We make cleaning machines and sell them from a catalogue to schools, offices and small shops. Many of these customers can't staff evening cleaning, so we want a compact robot that sweeps and wet-scrubs hard floors by itself.

1. Volume: 600 a year, for at least five years.
2. In one pass it sweeps up to the walls, scrubs with water and takes the water up again. The scrubbed track is at least 300 mm wide, and it cleans 200 square metres an hour.
3. It works 1.5 hours on a charge, and carries 5 L of clean water and 3.5 L of dirty water.
4. It passes along aisles 650 mm wide and turns round in them. Nothing stands higher than 450 mm.
5. Empty, it weighs at most 30 kg, so that two people can carry it up steps.
6. It climbs ramps of 1 in 12 and crosses door sills of 10 mm. If power fails it stands still, on a ramp too.
7. People will be about. One stop button halts everything that drives or cleans, and the robot must keep off stairs.
8. It drives nose first onto our existing dock: 24 V, 240 W, two sprung contacts on the centre line, 262 and 292.5 mm above the floor. Each is 12 mm wide, 8 mm high and stands out 12 mm. The robot may arrive 15 mm off to either side.
9. A cleaner fills it, empties it and changes the worn scrubbing parts without tools.
10. Floors are wet with mild detergent, at 5 to 35 °C. Overfilling must not wet the electronics.
11. Parts and labour: 2,400 euros at most. Tooling is written off over five years.
12. We assemble, wire and test in house and have a small machine shop. Regular suppliers cover castings, plastics, rubber, printing, sheet and tube work, machining, extrusions, springs, circuit boards, plating and painting.

## Design

**An aisle, a turn and a 350 mm roller**

The aisle settles the plan. To turn on the spot, the robot needs its driven axle in the middle of the body. With the axle 140 mm further back, the front face alone would sweep a circle of 680 mm. So I take a body about 400 mm square with round corners, two driven wheels on its cross axis and four castors. Two side brushes reach out under the front corners, 591 mm from tip to tip.

For scrubbing I weigh a disc against a roller. A disc 350 mm across would fill nearly the whole underside and leave no room for wheels. A 50 mm roller, 350 mm long, needs only a strip behind the axle. At 300 rpm its bristles move at 0.79 m/s, faster than the robot's 0.3 m/s, so they throw crumbs toward the suction. At that speed the track covers 0.35 × 0.3 × 3600 = 378 m² an hour, which leaves almost half for overlap, turns and slow work.

The battery lies low in front of the axle. Above the deck, the clean tank stands on the right, pump and blower on the left, and the boards upright in front. The dirty-water tank is a drawer at the rear.

**Grip without lifting the robot**

Full, it weighs about 32 kg. A 1 in 12 ramp asks for 32 × 9.81 / 12 = 26 N, and rolling for perhaps 9 N more: 35 × 0.065 / 2 = 1.1 N m a wheel. Bought 130 mm hub motors give 2.5 N m without a reducer. Gear motors on the axles would need length inward, where only 23 mm lie between the frame wall and the ends of the head's link pins. Holding on the ramp takes 0.85 N m a wheel, and each hub's spring-applied brake gives 1.5.

Four castors would lift a rigid axle off an uneven floor, so each wheel trails on a sprung arm. The 60 N spring acts 74 mm from the pivot and the wheel 80 mm, which puts 55 N on the tyre. The motor's own weight adds 21 N. Two wheels at 76 N grip with 46 N on a wet floor (friction 0.3), enough for the ramp, and leave over 100 N on the castors. At the foot or crest of the ramp the wheel must move 6.5 mm against the castors; the arm allows 15 mm down and 7 mm up. The arm is milled aluminium, tapped on both faces, so one part serves both sides.

**Water down, water up**

Five litres over 90 minutes is 56 mL a minute. At that trickle, a row of holes would drip unevenly. The pump therefore runs in pulses of 300 mL a minute, which put about 4 kPa on nine 0.6 mm holes above the roller.

Behind the roller, two rubber blades close a suction channel against the floor. I expect the 100 W blower to draw 13 L/s; through about 640 mm² of notches and open ends that is 20 m/s along the floor. Roof, drip bar, channel and blade slots all run the full length, so the hood is one aluminium extrusion. Bent sheet would need welded-in channels. The end caps are glass-filled PBT, since nylon would swell in the wash water and shift the bearing seats. The chimney's bore changes from flat to round and is offset; no core could leave it, so it is printed in nylon.

The roller's motor gives 0.95 N m through a toothed belt, 38 N at the bristles. The head rests with about 25 N, a drag near 15 N. A worm gear motor lifts it by a 9 mm crank, with 18 mm of stroke for 15 mm of lift: 1 N m gives 110 N there, and the worm holds the head up without current. A slot in the lift rod lets the lowered head follow the floor.

Air and water rise into a strainer bin in the dirty tank. A float ball shuts the only way to the blower when the tank is overfull. A standpipe takes surplus clean water to the floor, and damp air leaves through its own duct under the skirt, away from the boards.

**Frame, covers and the cost aim**

A cast base could join plate, walls and deck, but few machines would carry its die. I choose laser-cut, bent and powder-coated DC01 steel: 3 mm for the base plate, 2.3 mm for walls, deck and top frame. Dowels line up the holes for the wheel pivots. Aluminium posts carry the top frame, where the two hand grips are screwed on.

For the covers I consider thermoforming. It has cheaper tools, but these covers need lapped seams, screw lugs and magnet posts, which would all be glued in. Injection-moulded ABS includes them, and 3,000 sets share the moulds. It asks for draft, even walls and thin ribs. The clean tank is hollow and closed, so it is rotationally moulded in HDPE.

**Power and stopping**

1.5 hours at 240 W takes 360 Wh. A 24 V, 15 Ah pack gives that only when new; worn to 80%, it is 72 Wh short. So I take 20 Ah, which leaves 24 × 20 × 0.8 = 384 Wh. Its 28 cells of 5 Ah, 21 mm across and 70 mm long, stand in staggered rows of five on 121 × 118 mm, inside a case of 130 × 130 × 83 mm. At 70 g each they weigh 2 kg, so with case and board the pack stays within the 3.3 kg I count for it. It sits behind a 30 A fuse. The stop button opens a contactor that feeds wheels, brushes, lift, blower and pump, and the hub brakes close. The computer stays on. The charging pads are 52 mm wide, so a 12 mm contact still lands when it is 15 mm off. They stand 0.4 mm proud of the shell and are dead off the dock. The pack has seven groups of four cells in series and fills only at 7 × 4.2 = 29.4 V, so a charger on the power board steps the dock's 24 V up.

Two sensors behind the low front strip see the floor about 160 mm ahead of the castors. Braking takes load off the trailing wheels: on a wet floor 76 / 1.3 = 58 N is left on each, and the two hold back 35 N. From 0.5 m/s on the level, the full robot would need 0.5² / (2 × 1.1) = 114 mm to stop, plus 40 mm for 0.08 s of reaction, which is barely enough. So the wheel driver holds it to 0.3 m/s (under 70 mm in all), and the computer, whose inertial unit feels the slope, holds it on downward ramps, where 35 − 26 = 9 N brake, to 0.15 m/s (under 60 mm). Backwards, the rear sensors lead the castors by only 20 mm, so there the computer keeps it to 0.1 m/s: 8 mm of reaction and, with 2 × 0.3 × 76 / 0.7 = 65 N braking, under 5 mm to stop, down a ramp too. But just after driving forwards the castors haven't swung round yet, and the lead is 2 mm, too little for these 13. So the rear sensors must look aslant, further back; in the model they look straight down.

Cables pass the deck through two grommets to keyed sockets. Those to wheels and head are tied to the walls and flex near the pivots. Leads of the front shell and lid have service loops.

**Building it and keeping it running**

The base plate gets the front castors, links, walls and wheel modules, then brush drives and springs. The deck closes over them. Pump, blower, tank, boards and top frame follow, then battery, shells, lid, drawer and skirt. The head goes in from below on two screws.

Each day the cleaner fills through the lid and pulls out the drawer. Behind the magnetic left hatch, two thumb screws free the roller's end cap; roller and blades slide out sideways.

**Check against the brief**

- Track: met, 350 mm against 300. It ends 20 to 30 mm inside the body's sides, so only the side brushes clean the edge; they reach 95 mm past the sides, so up to the walls.
- 200 m² an hour: met on speed. Water pick-up: to be tested.
- 1.5 hours: not yet shown. At an assumed average of 240 W, a worn pack has 384 Wh against 360 Wh. The average draw is still to be measured, and the pack's capacity at 5 °C, as only 24 Wh are then spare; if they fall short, the pack must grow.
- Water: met. The clean tank holds 286 cm² × 17.8 cm = 5.1 L up to the standpipe's top; 3.5 L of dirty water stand 12 mm below the air port. Some 0.35 L of the clean water stays below the outlet. If most of the water is recovered, the drawer must be emptied before the clean tank runs dry.
- Aisle: met, 591 mm wide. Rigid parts turn within 500 mm; the bristles sweep 693 mm and fold about 20 mm against shelves.
- Height: met, 400 mm against 450. Mass: 27 kg estimated against 30; parts and cables must still be added up, and the grips' screws worked out.
- Ramp and holding: met by the figures above, with the head raised: 46 N of wet grip against 35 to climb, 35 against 26 to stand nose down.
- Sill: missed. To climb a 10 mm edge, a driven wheel of 65 mm radius needs friction of 34.6 / 55 = 0.63, and I count on 0.5 on a dry floor. A run-up at 0.5 m/s has the energy, but the stairs forbid it. Wheels of 190 mm (42.4 / 85 = 0.5) would break through the deck, and the 40 mm castors would still need a push of 17.3 / 10 = 1.7 times their load. Question to the buyer, to be settled before release: may wedges of 1 in 12, still to be tested, be laid at such sills? The model has none.
- Stop button: met by the circuit. People: seen by lidar, camera and range sensors; stopping short of them is to be tested. Stairs: missed backwards until the rear sensors see further; then to be tested, with the stops measured forwards and backwards on a wet floor and ramp; on a wet downward ramp even 0.3 m/s would take 0.3² × 32 / (2 × 9) = 160 mm to stop, plus 24 mm of reaction, which is too long, so there all rests on the limit of 0.15 m/s.
- Dock: met. At 15 mm off, a contact reaches 21 mm from the centre line, the pad 26 mm.
- Work without tools: met for filling, emptying, roller and blades. The side brushes need a hex key, and a new battery means taking off lid and front shell.
- Overfilling: ways out are provided; to be tested, as are detergent and 5 to 35 °C.
- Cost at 600 a year: not costed. Before release, parts and labour must be priced against 2,400 euros, and tooling spread over 3,000 robots. The sheet frame, shared wheel arm, bought drives and rotationally moulded tank serve it; 24 injection moulds weigh against it.

design.py (build123d, millimetres) builds the pieces and their assembly, and ends with product, the parts list, where each made piece names the folder of its shop programs. Its other words: bodies: what moves as one, the first standing still; joins: how the copies of a body hold; joints: a tree, each at 0 in the pose drawn; holds_by: the pair that keeps a setting, or hand, or load; lifts_off: kept on by its weight, or free to be pulled out; stops: copies that meet at the end of a range; loops: pins that close a linkage; couples: gears, screws, belts and cables; rolls: how it runs on the floor; springs: their two ends; cables: drawn only; order: each copy with the way it comes from, and how far; show: about six seconds of the product at work; comes_out: pulls right out; along: threaded on before the wire is fixed; in_place: wound, tied or threaded where it sits; carries: the load of its use; yearly: how many are made in a year; spec: the ratings, loads, sizes and flows of such a product; drives: what moves each axis; tools: tool points with their payload. Part 1 of 5:

FILE: design.py
"""Compact commercial cleaning robot: x forward, y left, z up, origin on the floor under the axle."""
import math
from itertools import pairwise

from build123d import *


ADD, CUT, KEEP = Mode.ADD, Mode.SUBTRACT, Mode.INTERSECT
UP, DOWN, FRONT, BACK, LEFT, RIGHT = (0, 0, 1), (0, 0, -1), (1, 0, 0), (-1, 0, 0), (0, 1, 0), (0, -1, 0)
SIDES = (-1, 1)  # right, left
FAR = 500

# Holes, sheet and mouldings
CLEAR = {3: 3.4, 4: 4.5, 5: 5.5}
PILOT, BOSS = 2.3, 7  # for ST2.9 screws
NUT_HOLE = 5.4  # for self-clinching nuts M4
HEAVY, SHEET, THIN = 3.04, 2.28, 1.21  # 11, 13 and 18 gauge
HEAVY_BEND, BEND, THIN_BEND = 3.2, 2.5, 1.3
WALL, RIB, GAP, DRAFT = 3, 2, 0.6, 1
SEAT_GRIP = 0.04

# Shell
HALF, CORNER = 200, 92
TAPER = 2  # each half narrows from the seam, for draft
CORNER_X, CORNER_Y = HALF - CORNER, 107
SHELL_BOTTOM, SHELL_TOP = 39, 350
FRONT_RIBS, REAR_RIBS, RIB_DEEP, LEAST_DRAFT = (73, 247), (100, 156, 305, 335), 4, 0.55
LAPS, LAP_LONG = (147, 185, 223, 261, 299), 5
RELIEF = ((110, SHELL_BOTTOM), (139, 65))  # the shell is cut away over each side brush
HATCH_BACK, HATCH_FRONT, HATCH_TOP, HATCH_R, HATCH_NOSE = -96, 129, 143, 14, 30
ROLLER_HATCH_BACK = -142  # the left hatch reaches back past the roller
HATCH_MAGNETS = [(-70, 192, 135), (70, 192, 135), (106, 183, 55.5)]  # on the deck's lip and the base plate's edge
DOOR_EDGE, DOOR_BOTTOM, DOOR_TOP, DOOR_R = -106, 162, 298, 10
DOOR_PULL, DOOR_PULL_Z, DOOR_RIBS = (90, 24), 184, (-70, -24, 24, 70)
GRIP_HALF, GRIP_BOTTOM, GRIP_FACE = 48, 309, 199.8
GRIP_POCKET, GRIP_SLOT, GRIP_SCREW = ((0, 78, 24, 3), (-16, 75, 15, 7)), (35, 3), 44  # mouth and floor: depth, width, height, middle
FLAP_BACK, FLAP_FACE = -109, 199.2
FLAP_MAGNET_X, FLAP_RIBS, GRIP_LIP = -76, (314, 344), (60, 5)
GRIP_Z, GRIP_HIGH = (GRIP_BOTTOM + SHELL_TOP) / 2, SHELL_TOP - GRIP_BOTTOM - GAP
FLAP_X = (FLAP_BACK - GRIP_HALF) / 2
VENTS, VENT_WIDE = (((73, 342), (100, 311)), ((89, 342), (102, 327)), ((70, 326), (83, 311))), 3
BUTTON_Z, BUTTON_D, BUTTON_HOLE = 325, 29, 22.3
PAD, PAD_Z, PAD_T, PAD_SUNK, PAD_SCREW = (52, 16.5), (262, 292.5), 7.94, 7.5, 18
PAD_THREAD, PAD_BACK = (3, 6.1, 5.3), HALF - PAD_SUNK - 2.5  # size, drilled and tapped depth; the screws' seat
LUG, LUG_WINDOW, LOCK_WASHER = (0.8, 6.5, 14), (17, 10), (3.1, 6.2, 0.8)  # the lead's lug is screwed straight onto the copper: thickness, and its barrel's offset and height
STRIP, STRIP_T = ((102, 46), (121, 65)), 1.5
STRIP_Z = (STRIP[0][1] + STRIP[1][1]) / 2
LUG_X, LUG_WIDE, LUG_REACH, LUG_ROOT = 184, 18, 9, 3.16  # slotted lugs that hold the shells to the frame
TOP_LUGS, FRONT_LUGS, REAR_LUGS = (-85, 0, 85), (-74, 74), (-45, 45)
MAGNET_D, MAGNET_T = 10, 3

# Fascia
FASCIA_HALF, FASCIA_BOTTOM, FASCIA_TOP, FASCIA_R = 175.5, 96, 230, 8
CHIN = ((58, 80), (76, FASCIA_BOTTOM))
FASCIA_TABS = [(y, z, way) for y in (-92, 92) for z, way in ((FASCIA_TOP + 8, 1), (FASCIA_BOTTOM - 8, -1))]
TAB_X, TAB_WIDE = 189, 12
RANGE_ANGLE, RANGE_R, RANGE_Z, RANGE_FLOOR, RANGE_FLARE = 24, 81, (120.5, 197.5), (35, 37), (1.2, 0.45)
BEZEL, BEZEL_Z, BEZEL_T = (174, 101), 167.5, 2
BEZEL_SCREWS, BEZEL_FOOT = [(y, z) for y in (-78, 78) for z in (130, 205)], 192
CAMERA, CAMERA_Z, CAMERA_FACE, CAMERA_MOUTH = (90, 25, 25), 188.5, 193, (130, 43)
MOUTH_BLEND = 2.5  # round the camera's recess and the range sensors' pockets
CAMERA_BACK, CAMERA_SCREW, CAMERA_POST = CAMERA_FACE - CAMERA[2], 22.5, 55
OVAL, OVAL_Z = (41, 20), 99
LASER_SCREW, LASER_EAR = 26, 189

# Lid
LID_HALF, LID_CORNER, LID_BAND, LID_TOP, LID_BEVEL = 201, 93, 356, 377, 16.5
LID_BOTTOM = SHELL_TOP + GAP / 2
LID_SCREWS = [(x, y) for x in (-156, -65, 65, 156) for y in (-129, 129)] + [(156, 0)]
WELL_D, WELL_FLOOR = 10, 3.5
LID_RIBS_X, LID_RIBS_Y, LID_RIB_DEEP = (-100, 30, 110), (-50, 50), 7
BEVEL_SLOPE = math.degrees(math.atan2(LID_TOP - LID_BAND, LID_BEVEL))
LIGHT, LIGHT_T, LIGHT_SUNK, LIGHT_Z = (144, 15), 1.5, 1, 367.5
LED_STRIP = (138, 10, 2)
LIGHT_Y = LID_HALF - LID_BEVEL * (LIGHT_Z - LID_BAND) / (LID_TOP - LID_BAND)
LIDAR_BASE, LIDAR_D, LIDAR_NECK, LIDAR_TOP = 38, 34, 385, 400
LIDAR_FOOT, LIDAR_SCREW, LIDAR_SEAL = 362, 27, (3, 4, 2.2)  # a foam band, wide and high, and the gap into which it is squeezed
STOP_X, STOP_HEAD, STOP_TRAVEL = -130, (23, 27, 15.5), 4
STOP_SEAT, STOP_HOLE = 368, 16.2
LID_PROPS = [(STOP_X, -22), (STOP_X, 22), (-45, 0), (85, 0)]  # they take a blow on the stop button, or a leaning hand, to the top frame
FILL, FILL_D, FILL_T, FILL_TUBE, FILL_SLIT = (-43, -96), 62, 3, 25, (20, 1.2)

# Skirt
SKIRT_HALF, SKIRT_CORNER, SKIRT_BOTTOM, SKIRT_TOP, SCALLOP = 195, 94, 20, 41, 60
SKIRT_NOTCH = (-77, 14, 27)
SKIRT_SCREWS = [(x, side * y) for x, y in ((80, 24), (-24, 77)) for side in SIDES] + [(-160, -150)]
SKIRT_BAY, SKIRT_TAIL = (-143.5, -59, -24), 140  # the head drops out through the bay; the tail is open round the castors
SKIRT_PANEL = (-174, SKIRT_BAY[1], 45)  # the left rear corner comes off with the hatch: back, front, and the top of its tab

# Frame
BASE_Z, DECK_Z, TOP_Z = 54, 150, 349
BASE_TOP, DECK_TOP, TOP_TOP = BASE_Z + HEAVY, DECK_Z + SHEET, TOP_Z + SHEET
FRAME_END, BASE_HALF = 192, HATCH_MAGNETS[2][1]
WALL_Y, WALL_FLANGE, WALL_BACK, WALL_FRONT = 91, 68, -56, 96
WALL_FEET = [(x, side * 77) for side in SIDES for x in (-39, 28, 84)]
WALL_HEADS = [(x, side * 77) for side in SIDES for x in (-32, 26, 84)]
WALL_DOWELS, DOWEL = [(x, side * 75) for side in SIDES for x in (-50, 72)], (4, 8)  # they bring each wall's pivot hole into line with the base plate's
DOWEL_PRESS, DOWEL_SLIP, DOWEL_SLOT = 3.97, 4.03, (5.3, 4.3)  # in the base plate; each wall has a hole for the dowel at its pivot, and a slot for the rear one
AXLE_NOTCH = (-12, 18, 74)  # for the motor's cable: back, front, and its reach into the base plate
DECK_HALF, DECK_FRONT, DECK_LIP = HATCH_MAGNETS[0][1], 162, 127
TOP_HALF, TOP_LIP, TOP_TAB = 175, 311, 104
TAIL_X, TAIL_END, TAIL_HALF, TAIL_NECK = -146, -194, 160, 95
TAIL_SCREWS = [(-162, y) for y in (-75, 0, 75)]
POSTS, POST_D = [(x, y) for x in (-72, 106) for y in (-160, 160)], 15.875
POST_HIGH, POST_THREAD = TOP_Z - DECK_TOP, (5, 15, 12)
CABLE_WAYS, HOSE_WAY = [(139, -88), (139, 88)], (-53, 150)
GROMMET, SMALL_GROMMET = (35, 28, 42, 42, 2.2), (16, 12, 21, 19, 2)  # hole, bore, outer and inner flange, their thickness
TIES = [(84, -1, 112, 6), (84, 1, 112, 6), (40, -1, 135, 4.5)]  # on the walls, for the cables that flex: x, side, z, cable

# Wheels and suspension
WHEEL_D, WHEEL_WIDE, WHEEL_Y = 130, 40, 120
AXLE_Z, AXLE_D, AXLE_FLAT = WHEEL_D / 2, 15, 6.5
PIVOT_X, PIVOT_Z, PIVOT_D = 80, 80, 10
ARM_Y, ARM_WIDE, ARM_BACK, ARM_SEAT = 105, 25.4, -14, 80
EAR_Y, EAR_BACK, EAR_FRONT = 119, 69, 92
EAR_HEADS = [(PIVOT_X, side * 132) for side in SIDES]
BUSH_D, BUSH_LONG, BUSH_FLANGE = 12, 10, (18, 1)
STOP_PIN, STOP_SCREW = (46, 78), (6, 16, 5, 9.5, 10, 4.5)  # a shoulder screw, ISO 7379: shoulder, thread and head, each across and long
SWING = (-11, 5)
SET_SCREWS = (-6, 6)
SPRING_X, SPRING_D, SPRING_WIRE, SPRING_COILS, SPRING_FREE = 6, 23, 2, 11, 105  # 60 N, and 38 N at full drop: the wheels grip, and the empty robot stays on its castors
SEAT_T, SEAT_SPIGOT, SEAT_PEG = 2, (18.6, 6), (6, 2)
SPRING_LONG = DECK_Z - ARM_SEAT - 2 * SEAT_T
DROP_SWITCH = (STOP_PIN[0] - 4, 81)  # it lies under the stop pin, and answers when the wheel has dropped 12 mm
CASTORS, CASTOR_D, CASTOR_TRAIL, CASTOR_SCREW = [(x, side * y) for x, y in ((145, 43), (-172, 108)) for side in SIDES], 40, 9, 14.5
CASTOR_SCREWS = [(x + i * CASTOR_SCREW, y + j * CASTOR_SCREW) for x, y in CASTORS for i in SIDES for j in SIDES]

# Stair sensors
CLIFF_D, CLIFF_EAR = 18, 14
REAR_CLIFFS, SIDE_CLIFFS = ([(x, side * y) for side in SIDES] for x, y in ((-183, 68), (20, 173)))  # the side pair looks down behind the brushes
STAIR, STAIR_Y, STAIR_WINDOW, STAIR_AIM = (26, 14, 12), 50, (22, 10), (25, 30)

# Side brushes
BRUSH_X, BRUSH_Y, BRUSH_R, TUFTS, TUFT_D, TUFT_PHASE = 145, 181.5, 114, 16, 3.2, 6
HUB_D, HUB_BOTTOM, HUB_TOP = 34, 28, 41.5
CASE_BOTTOM, CASE_TOP, CASE_WIDE, CASE_ROUND = 42, BASE_Z - THIN, 26.6, 20
MODULE, TEETH, GEAR_Z, GEAR_T = 0.8, 25, 45, 5.4
GEAR_STEP, GEAR_FLOOR = MODULE * TEETH, 44
SPINDLE_D, SPINDLE_FLAT, SPINDLE_COLLAR, IDLER_PIN = 6, 2.5, 8, 5
SPINDLE_ENDS, SPINDLE_THREAD = (HUB_BOTTOM + 0.3, CASE_TOP - 0.4), (3, 9, 7.8)
SMALL_BEARING, SMALL_BEARING_Z = (6, 8.2, 10.8, 13, 5), (34, 39)  # 686: bore, rings, outside, width
BRUSH_MOTOR_OFF, BRUSH_MOTOR_RING = 7, 15.5
BRUSH_MOTOR_Y = 2 * GEAR_STEP + BRUSH_MOTOR_OFF
MOTOR_HOLES = [(BRUSH_MOTOR_RING * math.sin(a), BRUSH_MOTOR_Y + BRUSH_MOTOR_RING * math.cos(a)) for a in map(math.radians, (-60, 0, 60))]
CASE_HOLES, CASE_PAD, CASE_SEAT = [(x, 1.5 * GEAR_STEP) for x in (-10.5, 10.5)], CASE_BOTTOM - 1, 48
HUB_PEGS = (-10, 10)
ARM_ROOTS, ARM_ROOT, SENSOR_ARM_T, SENSOR_ARM_PEG = [(106, y) for _, y in SIDE_CLIFFS], (18, 18), 2.5, 6  # the foot of each sensor arm stands behind the brush's hub

# Cleaning head, about the roller's axis
ROLLER_X, ROLLER_Z, ROLLER_D, ROLLER_CORE, ROLLER_LONG = -96, 40, 50, 36, 350
ROLLER_FLOAT = 1  # end play at each dog; the core ends as far short of the bristles
HOOD_ENDS, HOOD_HALF, HOOD_BOTTOM, HOOD_TOP, HOOD_WALL, HOOD_ROOF = (-171, 180), 28.5, -17.5, 38.5, 2, 6
HOOD_Y, HOOD_LONG = sum(HOOD_ENDS) / 2, HOOD_ENDS[1] - HOOD_ENDS[0]
CHANNEL_BACK, CHANNEL_ROOF = -42.5, (2, 9)  # the suction channel runs behind the roller, and opens to the floor between two rubber blades
CHANNEL_U, CHANNEL_WAY = (CHANNEL_BACK - HOOD_HALF) / 2, (10, 54)
HOOD_PORTS = [(-22.5, 32), (22.5, 32), (CHANNEL_U, sum(CHANNEL_ROOF) / 2)]
PORT_THREAD, THUMB_THREAD, BRACKET_THREAD, CAP_PEG = (3, 10, 8.5), (4, 12.5, 11), (4, 7.3, 6.1), (3, 5)
DRIP, DRIP_D, DRIP_HOLE, DRIP_INLET = (14, 30), 5.5, 0.6, 110  # the pump runs in pulses of 300 mL/min, which put 4 kPa on all nine holes
DRIP_HOLES = [HOOD_Y + 40 * k for k in range(-4, 5)]
T_RAIL, T_NECK, T_ROOM, BLADE_HEAD, BLADE_T = (6.2, 4.7), (2.3, 1.1), (4, 2.4), (3.6, 2), 2  # each blade slides into a T-slot from the idle end: widths and heights
SQUEEGEE = (CHANNEL_BACK + T_RAIL[0] / 2, -14, -ROLLER_D / 2 - 3, BLADE_T)  # middle and underside of its rail, its edge, and its thickness there
FRONT_BLADE = (T_RAIL[0] / 2 - HOOD_HALF, -18, -ROLLER_D / 2 - 0.5, 1.2)
NOTCHES, NOTCH_STEP, NOTCH = 9, 40, (12, 5)  # with the open ends 640 mm2: 13 L/s come in along the floor at 20 m/s
CAP_T, CAP_BOTTOM, CUP_D, CUP_DEEP, CAP_PULL = 2.5, -21, 29, 32, (30, 8)
BEARING, BEARING_AT = (8, 12.5, 17.5, 22, 7), (10, 17)  # 608, and how deep each lies in its cap
SEAL, SEAL_AT = (12, 22, 7), BEARING_AT[1] + BEARING[4] + 0.5  # a lip seal keeps the wash water from each pair of bearings
SHAFT_D, SHAFT_FLAT, SHAFT_COLLAR, COLLAR_AT, SHAFT_END = 8, 3.5, 11, 7, 46
IDLE_JOURNAL = SHAFT_D + 0.005  # 8 k5: the idle shaft goes into its cap with the bearings pressed on; the drive shaft slides into its pair
DOG_AF, DOG_AT, DOG_END, DOG_PIN, DOG_PIN_AT = 22.225, 33, 47, (3, 20), 40
BELT_PITCH, BELT_TEETH, BELT_WIDE, PULLEYS, BELT_SPAN = 3, 75, 9, (30, 24), 71.94  # HTD 3M
PULLEY_HUB, PULLEY_FACE, PULLEY_FLANGE = 7.5, 10.3, 1.2
PULLEY_Y = HOOD_ENDS[0] - CAP_T + COLLAR_AT  # the hub's end
ROLLER_MOTOR_Y, ROLLER_MOTOR_BOSS, BELT_SETTING = -161, 25, 1
ROLLER_MOTOR_SCREWS = [(17.5, 0), (0, 17.5), (-17.5, 0), (0, -17.5)]  # a key reaches all four with the belt on
MOUNT_SCREWS = [(u, -142) for u in (-12, 4)]
GUARD_T, GUARD_DEEP = 1.5, 15.3
CHIMNEY_X, CHIMNEY_D, CHIMNEY_BORE, CHIMNEY_TOP, CHIMNEY_SCREW = -110, 34, 30, 158, 36
CHIMNEY_WALL, CHIMNEY_EAR, CHIMNEY_KNEES = 1.7, 2.5, (80, 124)  # between the knees the flat duct from the channel becomes round
SLEEVE_D, SLEEVE_BOTTOM = 41, 131

# Head lift
LINK_LONG, LINK_GAP, LINK_R, LINK_Y, LINK_WEB = 70, 30, 7, 58.6, (-40, -18, 13)
CRANK_R, ROD_LONG, ROD_FLOAT, ROD_T, ROD_EYE = 9, 29, 6, 4.76, 5.1
HEAD_PIN_X, STAND_Z, CHEEK_Y = -53, 70, 59
LINK_TILT = math.degrees(math.asin(CRANK_R / LINK_LONG))
STAND_X, HEAD_PIN_Z = HEAD_PIN_X + LINK_LONG * math.cos(math.radians(LINK_TILT)), STAND_Z + CRANK_R
CRANK_Z = HEAD_PIN_Z + LINK_GAP + ROD_LONG - CRANK_R
LINK_PIN_D, LINK_HOLE, ROD_SLOT = 6.35, 6.38, 6.6  # the holes are reamed: floor drag pitches the head by 0.2 degrees at most
STAND_SCREWS, BRACKET_SCREWS, BRACKET_V = (-30, 30), (-42, -18, 18, 42), 33
YOKE_X, YOKE_Z, YOKE_WIDE = -51, 60, 20
HEAD_SCREWS = [(YOKE_X, side * 46) for side in SIDES]  # undone from below, they free the head
LIFT_Y, CRANK_Y, CRANK_T, CRANK_HUB, FLAG_R = 24, 8.9, 9.53, 8, 18
CRANK_PIN = (5, 6, 4, 8, 9, 4)  # a shoulder screw: shoulder, thread and head, each across and long
LIFT_MOTOR_HOLES = [(u, v) for u in (-25, 8) for v in (-9, 9)]
LIFT_SCREWS = [(-90, 38), (-22, 38)]
SWITCH, SWITCH_HOLE, SWITCH_GAP, SWITCH_SUNK = (18, 8, 8), 12, 1.2, 1  # inductive switches; the screw lies 12 behind the nose
SWITCH_LEAD = (SWITCH[0], 0, SWITCH[2] / 2)

# Tanks and air
TANK_X, TANK_Y, TANK_R, TANK_EDGE, TANK_WALL = (-64, 86), (-169, 38), 20, 8, 3.2
MAT_T = 5
TANK_Z = (DECK_TOP + MAT_T, TOP_Z - 3)
TANK_KEY, TANK_KEY_AT, TANK_OUTLET, OUTLET_D = (64, 76, 16), (20, -22), (55, 172), 12
OVERFLOW, OVERFLOW_D, OVERFLOW_Z, OVERFLOW_GROMMET = (-33, -30), (12, 10), (26, 339), (16, 11.4, 18.5, 21, 2)  # a standpipe vents the tank, and takes all over 5 L to the floor
DRAIN = (66, -149)  # a cock behind the right hatch empties it
WASTE_X, WASTE_HALF, WASTE_Z, WASTE_WALL = (-190, -68), 180, (163, 294), 2.5  # 3.5 L stand 12 under the air port
WASTE_STEP, WASTE_R = (-83, 150), (70, 12, 3, 8)  # its front corners step in, round the posts
PULL_ROOM, PULL_TOP = (96, 14), 212  # a recess for the fingers, behind the door's slot
LID_TAB = (-95, 22, 193.5)  # middle, width and reach of the tab at each end of the lid
WASTE_PORT, WASTE_PORT_Z, PIPE_TOP = (66, 9), 283.5, 280
LID_SEAL, LID_SEAL_ROOM = (3, 3), 2.2  # a foam ring, wide and high, and the gap into which it is squeezed
FLOAT, FLOAT_D, FLOAT_SEAT, CAGE_WALL = (-97, 88), 32, (24, 281.5), 1.5  # at 3.6 L the ball shuts the only way to the air port
FLOAT_Z = WASTE_Z[0] + WASTE_WALL + FLOAT_D / 2
FLOAT_RISE = round(FLOAT_SEAT[1] - math.sqrt(FLOAT_D**2 - FLOAT_SEAT[0] ** 2) / 2 - FLOAT_Z, 1)
CAGE_SCREWS, CAGE_SCREW_Z = [FLOAT[1] + side * 26 for side in SIDES], 272.5
BIN, BIN_X, BIN_Y, BIN_Z, BIN_SLEEVE = (102, 122, 72), -129, -10, 216, 56
RAIL_X, RAIL_Y, RAIL_WIDE, TONGUE = (-186, -76), 121, 16, (8, 5)  # each tongue runs in a groove under the waste tank
RAIL_SCREWS = [(x, side * RAIL_Y) for side in SIDES for x in (-170, -92)]
GUIDE_X, GUIDE_Y, GUIDE_Z = (-178, -100), 108, WASTE_Z[1] + 3.3  # two guides over the tank's lid keep the drawer level as it comes out
GUIDE_SCREWS = [(x, side * 96) for side in SIDES for x in (-165, -113)]
CATCH, CATCH_Y, CATCH_SCREW, CATCH_SPACER, STRIKE = (50, 15, 14), 88, (7.9, 19.5), 15, (40, 12, 1.2)
CATCH_Z = DECK_TOP + CATCH_SPACER + CATCH[2] / 2
LEAN = (math.cos(math.radians(DRAFT)), 0, -math.sin(math.radians(DRAFT)))  # square to the waste tank's front wall
FAN_Y, FAN_Z, FAN_X, FAN_D, FAN_RING = 88, 251, -40, 96, 22
FILTER, FILTER_BOX, FILTER_DEEP, FOAM_T = (72, 74), (84, 86), 24.6, 6
FAN_INLET, GRILLE_SLOTS, GRILLE_SLOT, GRILLE_STEP = 40, 5, 5, 7  # with the drawer and the filter out, a grille keeps fingers from the impeller
BUFFERS, BUFFER = [(x, FAN_Y + side * 34) for x in (-20, 20) for side in SIDES], 15
SPOUT_X, SPOUT_Z, SPOUT_D, MUFFLER = -18, FAN_Z + 30, 28, (44, 137, 163)
MUFFLER_BORE, EXHAUST_SOCKET = SPOUT_D - 0.6, 12  # the foam is stretched over the spout
EXHAUST, EXHAUST_Y, EXHAUST_END, EXHAUST_WALL, EXHAUST_SCREW = (52, 20), 172, 26, 1.8, (17, 172)  # the damp air leaves by a duct of its own, under the skirt
PUMP, VALVE = (55, 148), (55, 97)
LEVELS, LEVEL_HIGH, LEVEL = [(90, -60), (-64, 136)], (188, 125), (8, 10)  # each lies against its tank, up to the highest level

# Electrics
BATTERY_X, BATTERY_HALF, BATTERY_HIGH = (36, 166), 65, 88
BATTERY_EARS = [(174, side * 14) for side in SIDES]
STRAP_X, STRAP_WIDE, STRAP_SCREW, STRAP_PLAY = 112, 24, 77, 0.5  # the pack slides out of its strap to the front
CONTACTOR, FUSE, EAR_SCREW, EAR_T = (153, -91), (153, 91), 23, 3.8
CONTACTOR_HIGH, FUSE_HIGH = 40, 22
PANEL_X, PANEL_HALF, PANEL_SCREWS, PANEL_TENONS = 96, 146, [(111, y) for y in (-125, -72, 72, 125)], (-70, 70)
PANEL_FACE, PANEL_WAY = PANEL_X + SHEET, (135, 240)
BOARD, BOARD_CORNER, BOARD_HOLES, STANDOFF, STANDOFF_D = (130, 84, 1.6), 3, [(u, v) for u in (-60, 60) for v in (-37, 37)], 8, 4.2
POWER_AT, CONTROL_AT, DRIVER_AT, COMPUTER_AT, BOX_SCREW = (-72, 292), (72, 292), (-72, 202), (72, 202), 60
SPEAKER_AT, SERVICE_AT = (86, 327), (-92, 327)
BOARD_FACE, BOX_HIGH, SOCKET, BOX_ROW = PANEL_X + STANDOFF + BOARD[2], 24, (11, 9), 28
POWER_PLUGS = {"battery": (-40, -32), "contactor": (-14, -32), "wheels": (20, -32), "computer": (42, -32), "control": (56, 0), "charge": (-52, -4), "coil": (-56, 18), "switch": (-42, 34), "stop": (-27, 34), "link": (-8, 35)}
CONTROL_PLUGS = {"roller": (-42, -34), "right brush": (-24, -34), "lift": (-8, -34), "left brush": (8, -34), "pump": (26, -34), "valve": (42, -34), "blower": (56, -16), "clean level": (56, 6), "waste level": (56, 21),
                 "supply": (-56, -10), "link": (-56, 10), "bus": (-56, 25.25), "button": (-44, 34), "lights": (-30, 34), "fascia": (-10, 34), "cliffs": (14, 34), "switches": (38, 34)}
DRIVER_PLUGS = {"supply": (20, BOX_ROW), "bus": (42, BOX_ROW), "right": (-40, BOX_ROW), "left": (-14, BOX_ROW)}
COMPUTER_PLUGS = {"supply": (-42, BOX_ROW), "bus": (-26, BOX_ROW), "lidar": (-10, BOX_ROW), "antenna": (8, BOX_ROW), "speakers": (26, BOX_ROW), "service": (42, BOX_ROW),
                  "wheels": (-42, -BOX_ROW), "camera": (-22, -BOX_ROW), "battery": (36, -BOX_ROW)}
BATTERY_PLUGS, STUD_STEP = {"plus": (140, 1, 128), "bus": (156, 1, 134), "minus": (140, -1, 128)}, 9


def at_x(x):
    return Plane.YZ.offset(x)


def at_y(y):
    """Sketches here are drawn in x and z; the normal points to -y."""
    return Plane.XZ.offset(-y)


def at_z(z):
    return Plane.XY.offset(z)


def profile(plane, corners):
    """A closed outline; a corner is (u, v) or (u, v, radius)."""
    with BuildSketch(plane) as sketch:
        Polygon(*[c[:2] for c in corners], align=None)
        for u, v, *radius in corners:
            if radius:
                fillet(sketch.vertices().sort_by_distance((u, v, 0))[0], radius[0])
    return sketch.sketch


def mirrored(corners, axis=0):
    """One half of an outline, completed by its mirror image."""
    return [*corners, *[tuple(-n if k == axis else n for k, n in enumerate(c)) for c in reversed(corners)]]


def panel(plane, width, height, radius=0, at=(0, 0)):
    with BuildSketch(plane) as sketch:
        with Locations(at):
            if radius >= min(width, height) / 2:
                SlotOverall(max(width, height), min(width, height), rotation=90 * (height > width))
            elif radius:
                RectangleRounded(width, height, radius)
            else:
                Rectangle(width, height)
    return sketch.sketch


def discs(plane, diameter, places=((0, 0),)):
    with BuildSketch(plane) as sketch:
        with Locations(*places):
            Circle(diameter / 2)
    return sketch.sketch


def slot(plane, start, end, width):
    run = Vector(end) - Vector(start)
    with BuildSketch(plane) as sketch:
        with Locations(Vector(start) + run / 2):
            SlotCenterToCenter(run.length, width, rotation=math.degrees(math.atan2(run.Y, run.X)))
    return sketch.sketch


def d_shape(plane, diameter, flat):
    """A round with a flat toward -y."""
    with BuildSketch(plane) as sketch:
        Circle(diameter / 2)
        with Locations((0, -flat - diameter / 2)):
            Rectangle(diameter, diameter, mode=CUT)
    return sketch.sketch


def hexagon(plane, across):
    with BuildSketch(plane) as sketch:
        RegularPolygon(across / 2, 6, major_radius=False)
    return sketch.sketch


def folded(plane, points, thick=SHEET, radius=BEND):
    """The section of a sheet with square bends; the metal lies to the left of the points."""
    ways = [(Vector(b) - Vector(a)).normalized() for a, b in pairwise(points)]
    lefts = [Vector(-way.Y, way.X) * thick for way in ways]
    near, far = [points[0]], [tuple(Vector(points[0]) + lefts[0])[:2]]
    for k, point in enumerate(points[1:-1]):
        outside = ways[k].cross(ways[k + 1]).Z > 0
        near.append((*point, radius + thick * outside))
        far.append((*tuple(Vector(point) + lefts[k] + lefts[k + 1])[:2], radius + thick * (not outside)))
    return profile(plane, [*near, points[-1], tuple(Vector(points[-1]) + lefts[-1])[:2], *reversed(far)])


def block(x0, x1, y0, y1, z0, z1, mode=ADD):
    with Locations(((x0 + x1) / 2, (y0 + y1) / 2, (z0 + z1) / 2)):
        Box(abs(x1 - x0), abs(y1 - y0), abs(z1 - z0), mode=mode)


def rods(places, way, diameter, length, mode=ADD, end=None):
    """Cylinders, or cones that end in another diameter, from each place along a way."""
    foot = (Align.CENTER, Align.CENTER, Align.MIN)
    with Locations(*[Plane(place, z_dir=way).location for place in places]):
        if end is None:
            Cylinder(diameter / 2, length, align=foot, mode=mode)
        else:
            Cone(diameter / 2, end / 2, length, align=foot, mode=mode)


def holes(plane, diameter, places, depth):
    """Holes that start on a plane and run along its normal."""
    extrude(discs(plane, diameter, places), depth, mode=CUT)


def blind(places, way, diameter, depth, tap_depth):
    """Blind tapped holes: the thread, the tap drill and its point."""
    core = diameter - {3: 0.5, 4: 0.7, 5: 0.8}[diameter]
    rods(places, way, diameter, tap_depth, CUT)
    rods(places, way, core, depth, CUT)
    rods([Vector(p) + Vector(way) * depth for p in places], way, core, 0.3 * core, CUT, end=0)


def bosses(places, way, length, depth=None):
    """Moulded bosses for ST2.9 screws, from their tips into the wall behind."""
    rods(places, way, BOSS - 0.6, length, end=BOSS - 0.6 + length * 0.035)
    rods(places, way, PILOT + 0.1, depth or length, CUT, end=PILOT - 0.1)


def turned(corners, mode=ADD):
    """A body of revolution about z from its (radius, z) outline."""
    revolve(profile(Plane.XZ, corners), Axis.Z, mode=mode)


def spread(places, z):
    return [(x, y, z) for x, y, *_ in places]


def facing(at, way, across=FRONT):
    return Plane(at, x_dir=across, z_dir=way).location


def swung(point, angle):
    """Where a point of the wheel arm lies once the arm has swung up by an angle."""
    arm = Vector(point[0] - PIVOT_X, point[1] - PIVOT_Z).rotate(Axis.Z, -angle)
    return PIVOT_X + arm.X, PIVOT_Z + arm.Y


def under_brush(side, points):
    """Points of a gear arm, whose y runs inward from the brush, in the robot's plan."""
    return [(BRUSH_X - side * u, side * (BRUSH_Y - v)) for u, v in points]


# Covers

def plan(inset, z):
    """The body's outline from above."""
    half, radius = HALF - inset, CORNER - inset
    return profile(at_z(z), [(half, TAPER - half, radius), (half, half - TAPER, radius), (0, half), (-half, half - TAPER, radius), (-half, TAPER - half, radius), (0, -half)])


def skin(bottom, top):
    extrude(plan(0, bottom), top - bottom)
    extrude(plan(WALL, bottom), top - bottom, mode=CUT)


def seam_lap(way, side, z, tongue):
    """The inner half of the wall, as a tongue that reaches past the seam or as the rebate for one."""
    inner, middle = HALF - WALL, HALF - WALL / 2
    if tongue:
        corners = [(1, inner), (-LAP_LONG, inner + 0.1), (-LAP_LONG, middle - 0.5), (0, middle - 0.15), (1, middle - 0.15)]
    else:
        corners = [(0, inner - 1), (LAP_LONG + GAP, inner - 1), (LAP_LONG + GAP, middle - 0.1), (0, middle)]
    return profile(at_z(z), [(way * x, side * y) for x, y in corners])


def shell_half(way, ribs, lugs):
    """What both shells share: wall, ribs, the openings at the seam and the slotted lugs."""
    skin(SHELL_BOTTOM, SHELL_TOP)
    for z in ribs:
        with BuildPart():
            extrude(panel(at_x(way * HALF), FAR, 3, 0, (0, z)), CORNER - 2, dir=(-way, 0, 0), taper=LEAST_DRAFT)
            extrude(plan(WALL - 1, 0), FAR, mode=KEEP)
            extrude(plan(WALL + RIB_DEEP, 0), FAR, mode=CUT)
    block(way * GAP / 2, -way * FAR, -FAR, FAR, 0, FAR, CUT)
    front, top, radius = HATCH_FRONT + GAP, HATCH_TOP + GAP, HATCH_R + GAP
    for side, back in zip(SIDES, (HATCH_BACK - GAP, ROLLER_HATCH_BACK - GAP)):
        extrude(profile(at_y(0), [(back, 0), (front, 0), (front, top, radius), (back, top, radius)]), FAR, dir=(0, side, 0), mode=CUT)
        for k, (low, high) in enumerate(pairwise(LAPS)):  # tongues and rebates take turns up the seam
            tongue = k % 2 == (way > 0)
            extrude(seam_lap(way, side, low + 0.3 * tongue, tongue), high - low - 0.6 * tongue, dir=UP, mode=ADD if tongue else CUT)
    notch = (GRIP_HALF if way > 0 else FLAP_BACK) + way * GAP / 2
    extrude(profile(at_y(0), [(0, GRIP_BOTTOM - GAP / 2), (notch, GRIP_BOTTOM - GAP / 2, 2), (notch, FAR), (0, FAR)]), FAR, both=True, mode=CUT)
    inner, tip = way * (HALF - WALL), way * (LUG_X - LUG_REACH)
    for y in TOP_LUGS:
        block(inner, inner - way * 2.5, y - LUG_WIDE / 2, y + LUG_WIDE / 2, SHELL_TOP - 3, TOP_TOP + LUG_ROOT - 0.04)
    for y, z in [(y, TOP_TOP + LUG_ROOT / 2 - 0.04) for y in TOP_LUGS] + [(y, BASE_Z - LUG_ROOT / 2 + 0.04) for y in lugs]:
        extrude(panel(at_x(inner), LUG_WIDE, LUG_ROOT, 0, (y, z)), abs(tip - inner), dir=(-way, 0, 0), taper=LEAST_DRAFT)
        end = way * (LUG_X + CLEAR[4] / 2)
        extrude(profile(at_z(z), [(tip, y - 2.6), (end, y - 2.25, 2), (end, y + 2.25, 2), (tip, y + 2.6)]), WALL, both=True, mode=CUT)


def fascia_outline(x, grow=0):
    half, top, bottom = FASCIA_HALF + grow, FASCIA_TOP + grow, FASCIA_BOTTOM - grow
    return profile(at_x(x), mirrored([(CHIN[0][0] + grow / 2, CHIN[0][1] - grow, 4), (CHIN[1][0] + grow / 2, bottom, 4), (half, bottom, FASCIA_R + grow), (half, top, FASCIA_R + grow)]))


def strip_outline(x, grow=0):
    (low, bottom), (high, top) = STRIP
    return profile(at_x(x), mirrored([(low + grow / 2, bottom - grow, 3), (high + 2.4 * grow + 2, top + grow, 2)]))


def pad_pocket(z):
    return panel(at_x(HALF), PAD[0] + 0.7, PAD[1] + 0.7, FAR, (0, z))


def make_front_shell():
    with BuildPart() as shell:
        shell_half(1, FRONT_RIBS, FRONT_LUGS)
        (low, bottom), (high, top) = RELIEF
        for side in SIDES:
            extrude(profile(at_x(0), [(side * low, bottom), (side * high, top, 3), (side * FAR, top), (side * FAR, bottom)]), FAR, mode=CUT)
        extrude(fascia_outline(0, GAP / 2), FAR, mode=CUT)
        bosses([(TAB_X, y, z) for y, z, _ in FASCIA_TABS], FRONT, HALF - WALL - TAB_X)
        for z in PAD_Z:
            extrude(panel(at_x(HALF - 1), PAD[0] + 5.6, PAD[1] + 5.6, FAR, (0, z)), PAD_SUNK + 1.5, dir=BACK, taper=DRAFT)
            extrude(pad_pocket(z), PAD_SUNK, dir=BACK, taper=DRAFT, mode=CUT)
            holes(at_x(0), CLEAR[3], [(side * PAD_SCREW, z) for side in SIDES], FAR)
            extrude(panel(at_x(0), *LUG_WINDOW, FAR, (-LUG[1] / 2, z)), FAR, mode=CUT)
        holes(at_x(HALF - WALL), BUTTON_HOLE, [(0, BUTTON_Z)], WALL)
        extrude(strip_outline(HALF - STRIP_T, 0.2), STRIP_T, mode=CUT)
        extrude(panel(at_x(HALF - WALL), 34, 8, 2, (0, STRIP_Z)), WALL, mode=CUT)  # the dock receiver looks through here
        for side in SIDES:
            extrude(panel(at_x(HALF - WALL), *STAIR_WINDOW, 2, (side * STAIR_Y, STRIP_Z)), WALL, mode=CUT)
        for start, end in VENTS:
            extrude(slot(at_y(0), start, end, VENT_WIDE), FAR, both=True, mode=CUT)
    return shell.part


def door_lean(x):
    """The door and its opening widen toward the rear, for draft"""
    return (DOOR_EDGE - x) * math.tan(math.radians(LEAST_DRAFT))


def door_outline(grow=0):
    edge, bottom, top, lean = DOOR_EDGE + grow, DOOR_BOTTOM - grow, DOOR_TOP + grow, door_lean(-FAR)
    return profile(at_y(0), [(-FAR, bottom - lean), (edge, bottom, DOOR_R + grow), (edge, top, DOOR_R + grow), (-FAR, top + lean)])


def make_rear_shell():
    with BuildPart() as shell:
        shell_half(-1, REAR_RIBS, REAR_LUGS)
        extrude(door_outline(GAP), FAR, both=True, mode=CUT)
    return shell.part


def waste_back(z):
    """The waste tank's rear face, which leans by the draft."""
    return WASTE_X[0] + (WASTE_Z[1] - z) * math.tan(math.radians(DRAFT))


def make_rear_door():
    with BuildPart() as door:
        skin(SHELL_BOTTOM, SHELL_TOP)
        extrude(door_outline(), FAR, both=True, mode=KEEP)
        extrude(panel(at_x(-HALF), *DOOR_PULL, FAR, (0, DOOR_PULL_Z)), WALL, mode=CUT)
        low, high = PULL_TOP + 10, WASTE_Z[1] - 6
        with BuildPart() as ribs:  # bonded to the waste tank
            for y in DOOR_RIBS:
                extrude(panel(at_x(1 - HALF), RIB + 0.4, high - low, 0, (y, (low + high) / 2)), 14, taper=DRAFT)
            extrude(profile(at_y(0), [(waste_back(0), 0), (0, 0), (0, FAR), (waste_back(FAR), FAR)]), FAR, both=True, mode=CUT)
    return door.part


def side_hatch(back):
    skin(SHELL_BOTTOM, HATCH_TOP)
    outline = [(back, SHELL_BOTTOM), (HATCH_FRONT - HATCH_NOSE, SHELL_BOTTOM, 3), (HATCH_FRONT, RELIEF[1][1]), (HATCH_FRONT, HATCH_TOP, HATCH_R), (back, HATCH_TOP, HATCH_R)]
    extrude(profile(at_y(0), outline), FAR, mode=KEEP)
    root = at_y(TAPER - HALF)
    for x, z, wide, high in ((55, SKIRT_TOP + 1.2, 70, RIB), (0, 90, 180, RIB), (-45, 83, RIB, 70), (45, 83, RIB, 70)):  # the lowest rib lies on the skirt
        extrude(panel(root, wide, high, 0, (x, z)), 5, dir=LEFT, taper=DRAFT)
    for x, y, z in HATCH_MAGNETS:
        long, seat = HALF - TAPER - y, [(x, -y, z)]
        rods(seat, RIGHT, MAGNET_D + 3.4, long, end=MAGNET_D + 3.4 + 0.035 * long)
        rods(seat, RIGHT, MAGNET_D + 0.1, MAGNET_T, CUT)
        rods(seat, RIGHT, MAGNET_D - 1, long - 1.9, CUT, end=MAGNET_D - 1 - 0.035 * long)


def make_right_hatch():
    with BuildPart() as hatch:
        side_hatch(HATCH_BACK)
    return hatch.part


def make_left_hatch():
    with BuildPart() as hatch:
        side_hatch(ROLLER_HATCH_BACK)
        mirror(hatch.part, Plane.XZ, mode=Mode.REPLACE)
    return hatch.part


def make_skirt_panel():
    """Its tab is bonded behind the left hatch."""
    (back, front, top), under, tab = SKIRT_PANEL, SHELL_BOTTOM - GAP, ROLLER_HATCH_BACK + 2
    with BuildPart() as piece:
        extrude(plan(WALL, SKIRT_BOTTOM), top - SKIRT_BOTTOM)
        extrude(plan(WALL + 2.5, SKIRT_BOTTOM), top - SKIRT_BOTTOM, mode=CUT)
        outline = [(back, SKIRT_BOTTOM), (front - GAP, SKIRT_BOTTOM), (front - GAP, top, 3), (tab, top, 3), (tab, under), (back, under)]
        extrude(profile(at_y(HALF), outline), CORNER, dir=RIGHT, taper=LEAST_DRAFT, mode=KEEP)
    return piece.part


def grip_pocket(wall=0):
    return [panel(at_z(z - wall), wide + 2 * wall, high + 2 * wall, 2 + wall, (0, middle)) for z, wide, high, middle in GRIP_POCKET]


def grip_lip():
    return panel(at_z(-WALL - 0.3), GRIP_LIP[0], GRIP_LIP[1] + 2, 0, (0, 1 - GRIP_LIP[1] / 2 - GRIP_HIGH / 2))


def make_grip():
    deep = GRIP_FACE - TOP_HALF
    with BuildPart() as grip:
        extrude(panel(Plane.XY, 2 * GRIP_HALF - GAP, GRIP_HIGH, 2), -WALL)
        loft(grip_pocket(2.5), ruled=True)
        tips = [(side * GRIP_SCREW, 0, -deep) for side in SIDES]
        rods(tips, UP, 7, deep - 1, end=7.6)
        for side in SIDES:  # they bear on the frame when the robot is lifted
            extrude(panel(at_z(-1), RIB + 0.2, GRIP_HIGH - 6, 0, (side * GRIP_SCREW, 0)), deep - 1, dir=DOWN, taper=LEAST_DRAFT)
        extrude(grip_lip(), -RIB, taper=DRAFT)  # it backs both shells at their seam
        block(-GRIP_LIP[0] / 2, GRIP_LIP[0] / 2, -GRIP_HIGH / 2, 2 - GRIP_HIGH / 2, -1, -WALL - 0.5)
        loft(grip_pocket(), ruled=True, mode=CUT)
        rods(tips, UP, 2.8, deep - WALL, CUT, end=2.4)
        extrude(panel(at_z(GRIP_POCKET[1][0]), *GRIP_SLOT, FAR, (0, 8)), -2.5, mode=CUT)
    return grip.part


def make_port_flap():
    wide, deep = -GRIP_HALF - FLAP_BACK - GAP, FLAP_FACE - TOP_HALF
    with BuildPart() as flap:
        extrude(panel(Plane.XY, wide, GRIP_HIGH, 2), -WALL)
        extrude(panel(Plane.XY, 6, 12, 1.5, (wide / 2, 0)), -WALL, mode=CUT)
        for z in FLAP_RIBS:  # they stand on the top frame's lip
            extrude(panel(at_z(-1), wide - 10, RIB + 0.2, 0, (0, z - GRIP_Z)), deep - 1.1, dir=DOWN, taper=LEAST_DRAFT)
        tip = [(FLAP_MAGNET_X - FLAP_X, 0, -deep)]
        rods(tip, UP, MAGNET_D + 3, deep - 1, end=MAGNET_D + 3.6)
        rods(tip, UP, MAGNET_D + 0.1, MAGNET_T, CUT)
        rods(tip, UP, MAGNET_D - 1, deep - WALL, CUT, end=MAGNET_D - 1.6)
    return flap.part


def range_plane(side, z, radius=RANGE_R):
    """The floor of a range sensor's pocket, on the shell's corner."""
    way = Vector(1, 0, 0).rotate(Axis.Z, side * RANGE_ANGLE)
    return Plane(Vector(CORNER_X, side * CORNER_Y, z) + way * radius, x_dir=(-way.Y, way.X, 0), z_dir=way)


def range_pocket(side, z, wall=0):
    """Floor and mouth of a pocket, or of its wall."""
    return [panel(range_plane(side, z, RANGE_R + rise - wall), *[size + 2 * flare * rise + wall * spare for size, flare, spare in zip(RANGE_FLOOR, RANGE_FLARE, (0.8, 1.4))], 3 + rise / 5 + wall / 2) for rise in (0, 16)]


def fascia_tab(y, z, way):
    """An angled tab, in heights from its screw; its neck leaves the fascia's edge."""
    edge = -8 - GAP / 2
    corners = [(HALF - WALL, edge), (TAB_X, edge + 0.15), (TAB_X, 6), (TAB_X - 2.5, 6), (TAB_X - 2.5, edge - 2.2), (HALF - WALL, edge - 2.4)]
    return profile(at_y(y + TAB_WIDE / 2), [(x, z + way * rise) for x, rise in corners])


def bezel_cups():
    rods([(HALF, y, z) for y, z in BEZEL_SCREWS], BACK, 8, HALF - BEZEL_FOOT, CUT, end=7.4)


def oval_seat():
    return panel(at_x(HALF - STRIP_T), OVAL[0] + 0.4, OVAL[1] + 0.4, FAR, (0, OVAL_Z))


def make_fascia():
    with BuildPart() as fascia:
        skin(CHIN[0][1], FASCIA_TOP)
        for side in SIDES:
            for z in RANGE_Z:
                loft(range_pocket(side, z, 2.5), ruled=True)
        extrude(plan(0, 0), FAR, mode=KEEP)
        extrude(fascia_outline(HALF, -GAP / 2), CORNER, dir=BACK, taper=LEAST_DRAFT, mode=KEEP)
        for side in SIDES:
            for z in RANGE_Z:
                loft(range_pocket(side, z), ruled=True, mode=CUT)
                fillet([e for e in fascia.edges(Select.NEW) if (e @ 0.5).X > CORNER_X], MOUTH_BLEND)
                middle = range_plane(side, z, RANGE_R - 1.25).origin
                extrude(panel(at_x(middle.X - 10), 29.5, 34, 2.5, (middle.Y, z)), 20, mode=CUT)
        for tab in FASCIA_TABS:
            extrude(fascia_tab(*tab), TAB_WIDE)
        holes(at_x(TAB_X - 2.5), CLEAR[3], [(y, z) for y, z, _ in FASCIA_TABS], 2.5)
        extrude(panel(at_x(HALF - WALL), CAMERA_MOUTH[0] + 8, CAMERA_MOUTH[1] + 7, 6, (0, CAMERA_Z)), WALL, mode=CUT)
        cups = [(HALF, y, z) for y, z in BEZEL_SCREWS]
        rods(cups, BACK, 13, HALF - BEZEL_FOOT + 2.5, end=12.4)
        bezel_cups()
        rods(cups, BACK, CLEAR[3], 20, CUT)
        extrude(oval_seat(), STRIP_T, mode=CUT)
        extrude(panel(at_x(HALF - WALL), OVAL[0] - 6, OVAL[1] - 6, FAR, (0, OVAL_Z)), WALL, mode=CUT)
        bosses([(LASER_EAR, side * LASER_SCREW, OVAL_Z) for side in SIDES], FRONT, HALF - WALL - LASER_EAR)
    return fascia.part


def camera_funnel(wall=0):
    """Mouth and throat of the camera's recess, or of its wall."""
    mouth = panel(at_x(HALF + BEZEL_T), CAMERA_MOUTH[0] + 4.8 * wall, CAMERA_MOUTH[1] + 2.8 * wall, 7 + wall, (0, CAMERA_Z))
    return [mouth, panel(at_x(CAMERA_FACE), CAMERA[0] + 0.6 + 4.8 * wall, CAMERA[1] + 0.6 + 2.8 * wall, 8.3 + wall, (0, CAMERA_Z))]

def make_camera_bezel():
    with BuildPart() as bezel:
        extrude(panel(at_x(HALF), *BEZEL, 7, (0, BEZEL_Z)), BEZEL_T)
        fillet(bezel.faces().sort_by(Axis.X)[-1].edges(), 1)
        loft(camera_funnel(2), ruled=True)
        rods([(CAMERA_BACK, side * CAMERA_POST, CAMERA_Z) for side in SIDES], FRONT, 6.4, HALF - CAMERA_BACK, end=7)
        loft(camera_funnel(), ruled=True, mode=CUT)
        fillet(bezel.faces().filter_by(Plane.YZ).sort_by(Axis.X)[-1].inner_wires()[0].edges(), MOUTH_BLEND)
        rods([(CAMERA_BACK, side * CAMERA_POST, CAMERA_Z) for side in SIDES], FRONT, 2.9, 27, CUT, end=2.4)
        bosses([(BEZEL_FOOT, y, z) for y, z in BEZEL_SCREWS], FRONT, HALF - BEZEL_FOOT)
    return bezel.part


def make_camera_plate():
    with BuildPart() as plate:
        extrude(panel(Plane.XY, 2 * CAMERA_POST + 12, 20, 4), THIN)
        for size, u in ((CLEAR[3], CAMERA_SCREW), (4, CAMERA_POST)):
            holes(Plane.XY, size, [(side * u, 0) for side in SIDES], THIN)
        extrude(panel(Plane.XY, 16, 9, 3), THIN, mode=CUT)
    return plate.part


def make_oval_window():
    with BuildPart() as window:
        extrude(panel(Plane.XY, *OVAL, FAR), STRIP_T)
    return window.part


def make_low_strip():
    with BuildPart() as strip:
        extrude(strip_outline(0), STRIP_T)
    return strip.part


def make_charging_pad():
    with BuildPart() as pad:
        extrude(panel(Plane.XY, *PAD, FAR), PAD_T)
        blind([(k * PAD_SCREW, 0, 0) for k in (-1, 0, 1)], UP, *PAD_THREAD)
    return pad.part


def lid_body(wall=0, mode=ADD):
    """The lid's outside, or the room under it: a band, then the bevel."""
    side = lambda inset, z: panel(at_z(z), 2 * (LID_HALF - inset), 2 * (LID_HALF - inset), LID_CORNER - inset)
    knee = wall * math.tan(math.radians(90 - BEVEL_SLOPE) / 2)
    extrude(side(wall - 0.1, LID_BOTTOM), LID_BAND - knee - LID_BOTTOM, taper=math.degrees(math.atan2(0.1, LID_BAND - knee - LID_BOTTOM)), mode=mode)
    extrude(side(wall, LID_BAND - knee), LID_TOP - wall - LID_BAND + knee, taper=90 - BEVEL_SLOPE, mode=mode)


def light_plane(side, rise=0):
    way = Vector(0, side * math.sin(math.radians(BEVEL_SLOPE)), math.cos(math.radians(BEVEL_SLOPE)))
    return Plane(Vector(0, side * LIGHT_Y, LIGHT_Z) + way * rise, x_dir=FRONT, z_dir=way)


def light_seat(side):
    return panel(light_plane(side, -LIGHT_SUNK), LIGHT[0] + 0.6, LIGHT[1] + 2, FAR, (0, side * 0.7))


def light_slot(side):
    return panel(at_z(LID_BOTTOM), LIGHT[0] - 14, 3.4, FAR, (0, side * (LIGHT_Y - 1.8)))


def lid_wells():
    """The sunk seats for the screws and the stop button: place, mouth, depth."""
    return [(spread(LID_SCREWS, LID_TOP), WELL_D, LID_TOP - TOP_TOP - WELL_FLOOR), ([(STOP_X, 0, LID_TOP)], STOP_HEAD[1] + 1, LID_TOP - STOP_SEAT)]


def make_lid():
    with BuildPart() as lid:
        lid_body()
        lid_body(WALL, CUT)
        under, span = at_z(LID_TOP - 1), 2 * (LID_HALF - LID_BEVEL - 4)
        for x in LID_RIBS_X:
            extrude(panel(under, RIB, span - 10, 0, (x, 0)), LID_RIB_DEEP + 2, dir=DOWN, taper=DRAFT)
        for y in LID_RIBS_Y:
            extrude(panel(under, span, RIB, 0, (0, y)), LID_RIB_DEEP + 2, dir=DOWN, taper=DRAFT)
        for (places, mouth, depth), floor, hole in zip(lid_wells(), (WELL_FLOOR, WALL), (CLEAR[4], STOP_HOLE)):
            rods(places, DOWN, mouth + 4.4, depth + floor, end=mouth + 3.4)
            rods(places, DOWN, mouth, depth, CUT, end=mouth - 0.9)
            rods(places, DOWN, hole, depth + floor, CUT)
        collar, seat = LIDAR_BASE + 2 * LIDAR_SEAL[2], at_z(LID_TOP - WALL)
        extrude(panel(seat, collar + 2 * RIB, collar + 2 * RIB, 4 + LIDAR_SEAL[2] + RIB), LIDAR_SEAL[1] + 1, dir=DOWN, taper=DRAFT)
        extrude(panel(seat, collar, collar, 4 + LIDAR_SEAL[2]), LIDAR_SEAL[1] + 1, dir=DOWN, taper=-LEAST_DRAFT, mode=CUT)
        extrude(panel(at_z(LID_TOP), LIDAR_BASE + 0.6, LIDAR_BASE + 0.6, 4.3), -WALL, mode=CUT)
        bosses([(0, side * LIDAR_SCREW, LIDAR_FOOT + 2) for side in SIDES], UP, LID_TOP - WALL - LIDAR_FOOT - 2)
        for at in LID_PROPS:
            for wide, long in ((8, RIB), (RIB, 8)):
                extrude(panel(under, wide, long, 0, at), LID_TOP - 1 - TOP_TOP - 0.3, dir=DOWN, taper=LEAST_DRAFT)
        holes(at_z(LID_TOP - WALL), FILL_TUBE, [FILL], WALL)
        for side in SIDES:
            extrude(light_seat(side), 10, dir=UP, mode=CUT)
            extrude(light_slot(side), 30, mode=CUT)
    return lid.part


def make_lidar_seal():
    wide, high, _ = LIDAR_SEAL
    with BuildPart() as seal:
        extrude(panel(Plane.XY, LIDAR_BASE + 2 * wide, LIDAR_BASE + 2 * wide, 4 + wide), high)
        extrude(panel(Plane.XY, LIDAR_BASE, LIDAR_BASE, 4), high, mode=CUT)
    return seal.part


def make_light_bar():
    with BuildPart() as bar:
        extrude(panel(Plane.XY, *LIGHT, FAR), LIGHT_T)
    return bar.part


def make_fill_port():
    tube, foot = FILL_TUBE / 2 - 0.05, TANK_Z[1] - 8 - LID_TOP
    bead = [(tube, foot + 10), (tube + 0.45, foot + 8), (tube + 0.45, foot + 4)]  # it seals in the tank's hole
    with BuildPart() as port:
        turned([(0, FILL_T), (FILL_D / 2, FILL_T, 2), (FILL_D / 2, 0), (tube, 0), (tube, -WALL), (tube + 0.7, -WALL), (tube, -WALL - 3), *bead, (tube - 0.8, foot), (tube - 1.8, foot), (tube - 2, 0.5), (0, 0.5)])
        turned([(24.4, FILL_T), (25, FILL_T - 0.5), (25.6, FILL_T)], CUT)
        with BuildSketch():
            for angle in (0, 60, 120):
                Rectangle(*FILL_SLIT, rotation=angle + 25)
        extrude(amount=FILL_T, mode=CUT)
    return port.part


def skirt_body(inset, bottom, mode=ADD):
    """The skirt's outside, or the room in it; it is scalloped round each side brush."""
    with BuildPart() as body:
        with BuildSketch(at_z(SKIRT_TOP)) as sketch:
            RectangleRounded(2 * (SKIRT_HALF - inset), 2 * (SKIRT_HALF - inset), SKIRT_CORNER - inset)
            with Locations(*[(BRUSH_X, side * BRUSH_Y) for side in SIDES]):
                Circle(SCALLOP + inset, mode=CUT)
            tips = [v for v in sketch.vertices() if any(abs(math.dist((v.X, v.Y), (BRUSH_X, side * BRUSH_Y)) - SCALLOP - inset) < 0.01 for side in SIDES)]
            fillet(tips, 7 - inset)
        extrude(amount=bottom - SKIRT_TOP)
        draft(body.faces().filter_by(Plane.XY, reverse=True), at_z(SKIRT_TOP), -DRAFT)
    add(body.part, mode=mode)


def make_skirt():
    high, floor = SKIRT_TOP - SKIRT_BOTTOM, at_z(SKIRT_BOTTOM)
    with BuildPart() as skirt:
        skirt_body(0, SKIRT_BOTTOM)
        skirt_body(WALL, SKIRT_BOTTOM + WALL, CUT)
        with BuildPart(mode=CUT):
            skirt_body(WALL, SKIRT_BOTTOM)
            block(*SKIRT_BAY[:2], -FAR, FAR, SKIRT_BOTTOM, SKIRT_BOTTOM + WALL, KEEP)
        extrude(panel(floor, 2 * (SKIRT_BAY[2] - SKIRT_BAY[1]), 2 * CHEEK_Y, 5, (SKIRT_BAY[1], 0)), WALL, mode=CUT)
        extrude(panel(floor, 2 * (SKIRT_HALF + SKIRT_BAY[0]) + 10, 2 * SKIRT_TAIL, 0, (-SKIRT_HALF, 0)), high, taper=-DRAFT, mode=CUT)
        block(-FAR, SKIRT_PANEL[1], 0, FAR, 0, FAR, CUT)
        back, front, sill = SKIRT_NOTCH
        for side in SIDES:
            extrude(panel(floor, WHEEL_D + 6, WHEEL_WIDE + 8, 6, (0, side * (WHEEL_Y + WHEEL_WIDE / 2))), WALL, mode=CUT)
            extrude(profile(at_y(side * SKIRT_HALF), [(back, sill, 2), (front, sill, 2), (front + 0.5, SKIRT_TOP), (back - 0.5, SKIRT_TOP)]), 5, both=True, mode=CUT)
        extrude(slot(floor, *CASTORS[:2], 66), WALL, mode=CUT)
        holes(floor, CLIFF_D - 4, SIDE_CLIFFS, WALL)
        extrude(panel(floor, EXHAUST[0] + 2, EXHAUST[1] + 12, 5, (SPOUT_X, EXHAUST_Y - 5)), WALL, mode=CUT)
        holes(floor, 9, [(LUG_X, y) for y in FRONT_LUGS], WALL)  # a key reaches the front shell's screws through here
        feet = spread(SKIRT_SCREWS, SKIRT_BOTTOM)
        rods(feet, UP, 17, BASE_Z - SKIRT_BOTTOM, end=14.6)
        rods(feet, UP, 12, BASE_Z - SKIRT_BOTTOM - WELL_FLOOR, CUT, end=9.8)
        rods(feet, UP, CLEAR[4], BASE_Z, CUT)
    return skirt.part


# Frame

def base_nuts():
    """Those on the plate's top, and those under it."""
    return (CASTOR_SCREWS[:8] + SKIRT_SCREWS[:4] + [(LUG_X, y) for y in FRONT_LUGS],
            [(STAND_X, y) for y in STAND_SCREWS] + [(STRAP_X, side * STRAP_SCREW) for side in SIDES] + BATTERY_EARS + ear_screws())


def make_base_plate():
    under, ear = at_z(BASE_Z), EAR_Y - HEAVY_BEND
    with BuildPart() as plate:
        back, front, reach = AXLE_NOTCH
        half = [(-2, 50, 4), (-22, 66, 4), (WALL_BACK, 66, 3), (WALL_BACK, WALL_Y, 3), (back, WALL_Y, 2), (back, reach, 5), (front, reach, 5), (front, WALL_Y, 2), (EAR_BACK, WALL_Y, 3),
                (EAR_BACK, ear), (EAR_FRONT, ear), (EAR_FRONT, ear - 6, 1.9), (EAR_FRONT + 4, ear - 6, 1.9),
                (EAR_FRONT + 4, BASE_HALF, 5), (120, BASE_HALF, 8), (132, 160, 8), (163, 160, 8), (FRAME_END, 108, 20), (FRAME_END, 65, 3), (182, 65, 3)]
        extrude(profile(under, mirrored(half, 1)), HEAVY)
        leg = [(ear - 2, BASE_Z), (EAR_Y + HEAVY, BASE_Z), (EAR_Y + HEAVY, DECK_Z - HEAVY), (EAR_HEADS[1][1] + 8, DECK_Z - HEAVY)]  # it carries the pivot pin's outer end, and is screwed to the deck
        for points in (leg, mirrored(leg)[len(leg):]):
            extrude(folded(at_x(EAR_BACK), points, HEAVY, HEAVY_BEND), EAR_FRONT - EAR_BACK)
        fillet([e for e in plate.edges().filter_by(Axis.Z) if e.center().Z > DECK_Z - HEAVY and abs(e.center().Y) > EAR_HEADS[1][1]], 5)
        holes(at_y(FAR), PIVOT_D, [(PIVOT_X, PIVOT_Z)], 2 * FAR)
        holes(at_z(DECK_Z - HEAVY), NUT_HOLE, EAR_HEADS, HEAVY)
        holes(under, CLEAR[4], WALL_FEET, HEAVY)
        holes(under, NUT_HOLE, sum(base_nuts(), []), HEAVY)
        holes(under, DOWEL_PRESS, WALL_DOWELS, HEAVY)
        holes(under, 3, ARM_ROOTS + drop_screws() + [p for side in SIDES for p in under_brush(side, CASE_HOLES)], HEAVY)
        holes(under, 3.2, [(x + SENSOR_ARM_PEG, y) for x, y in ARM_ROOTS], HEAVY)
        holes(under, CLEAR[3], [p for side in SIDES for p in under_brush(side, MOTOR_HOLES)], HEAVY)
        holes(under, 12.3, [p for side in SIDES for p in under_brush(side, [(0, 2 * GEAR_STEP)])], HEAVY)
    return plate.part


def drop_screws():
    return [(DROP_SWITCH[0] + SWITCH_HOLE, side * DROP_SWITCH[1]) for side in SIDES]


def ear_screws():
    return [(x + way * EAR_SCREW, y) for x, y in (CONTACTOR, FUSE) for way in SIDES]
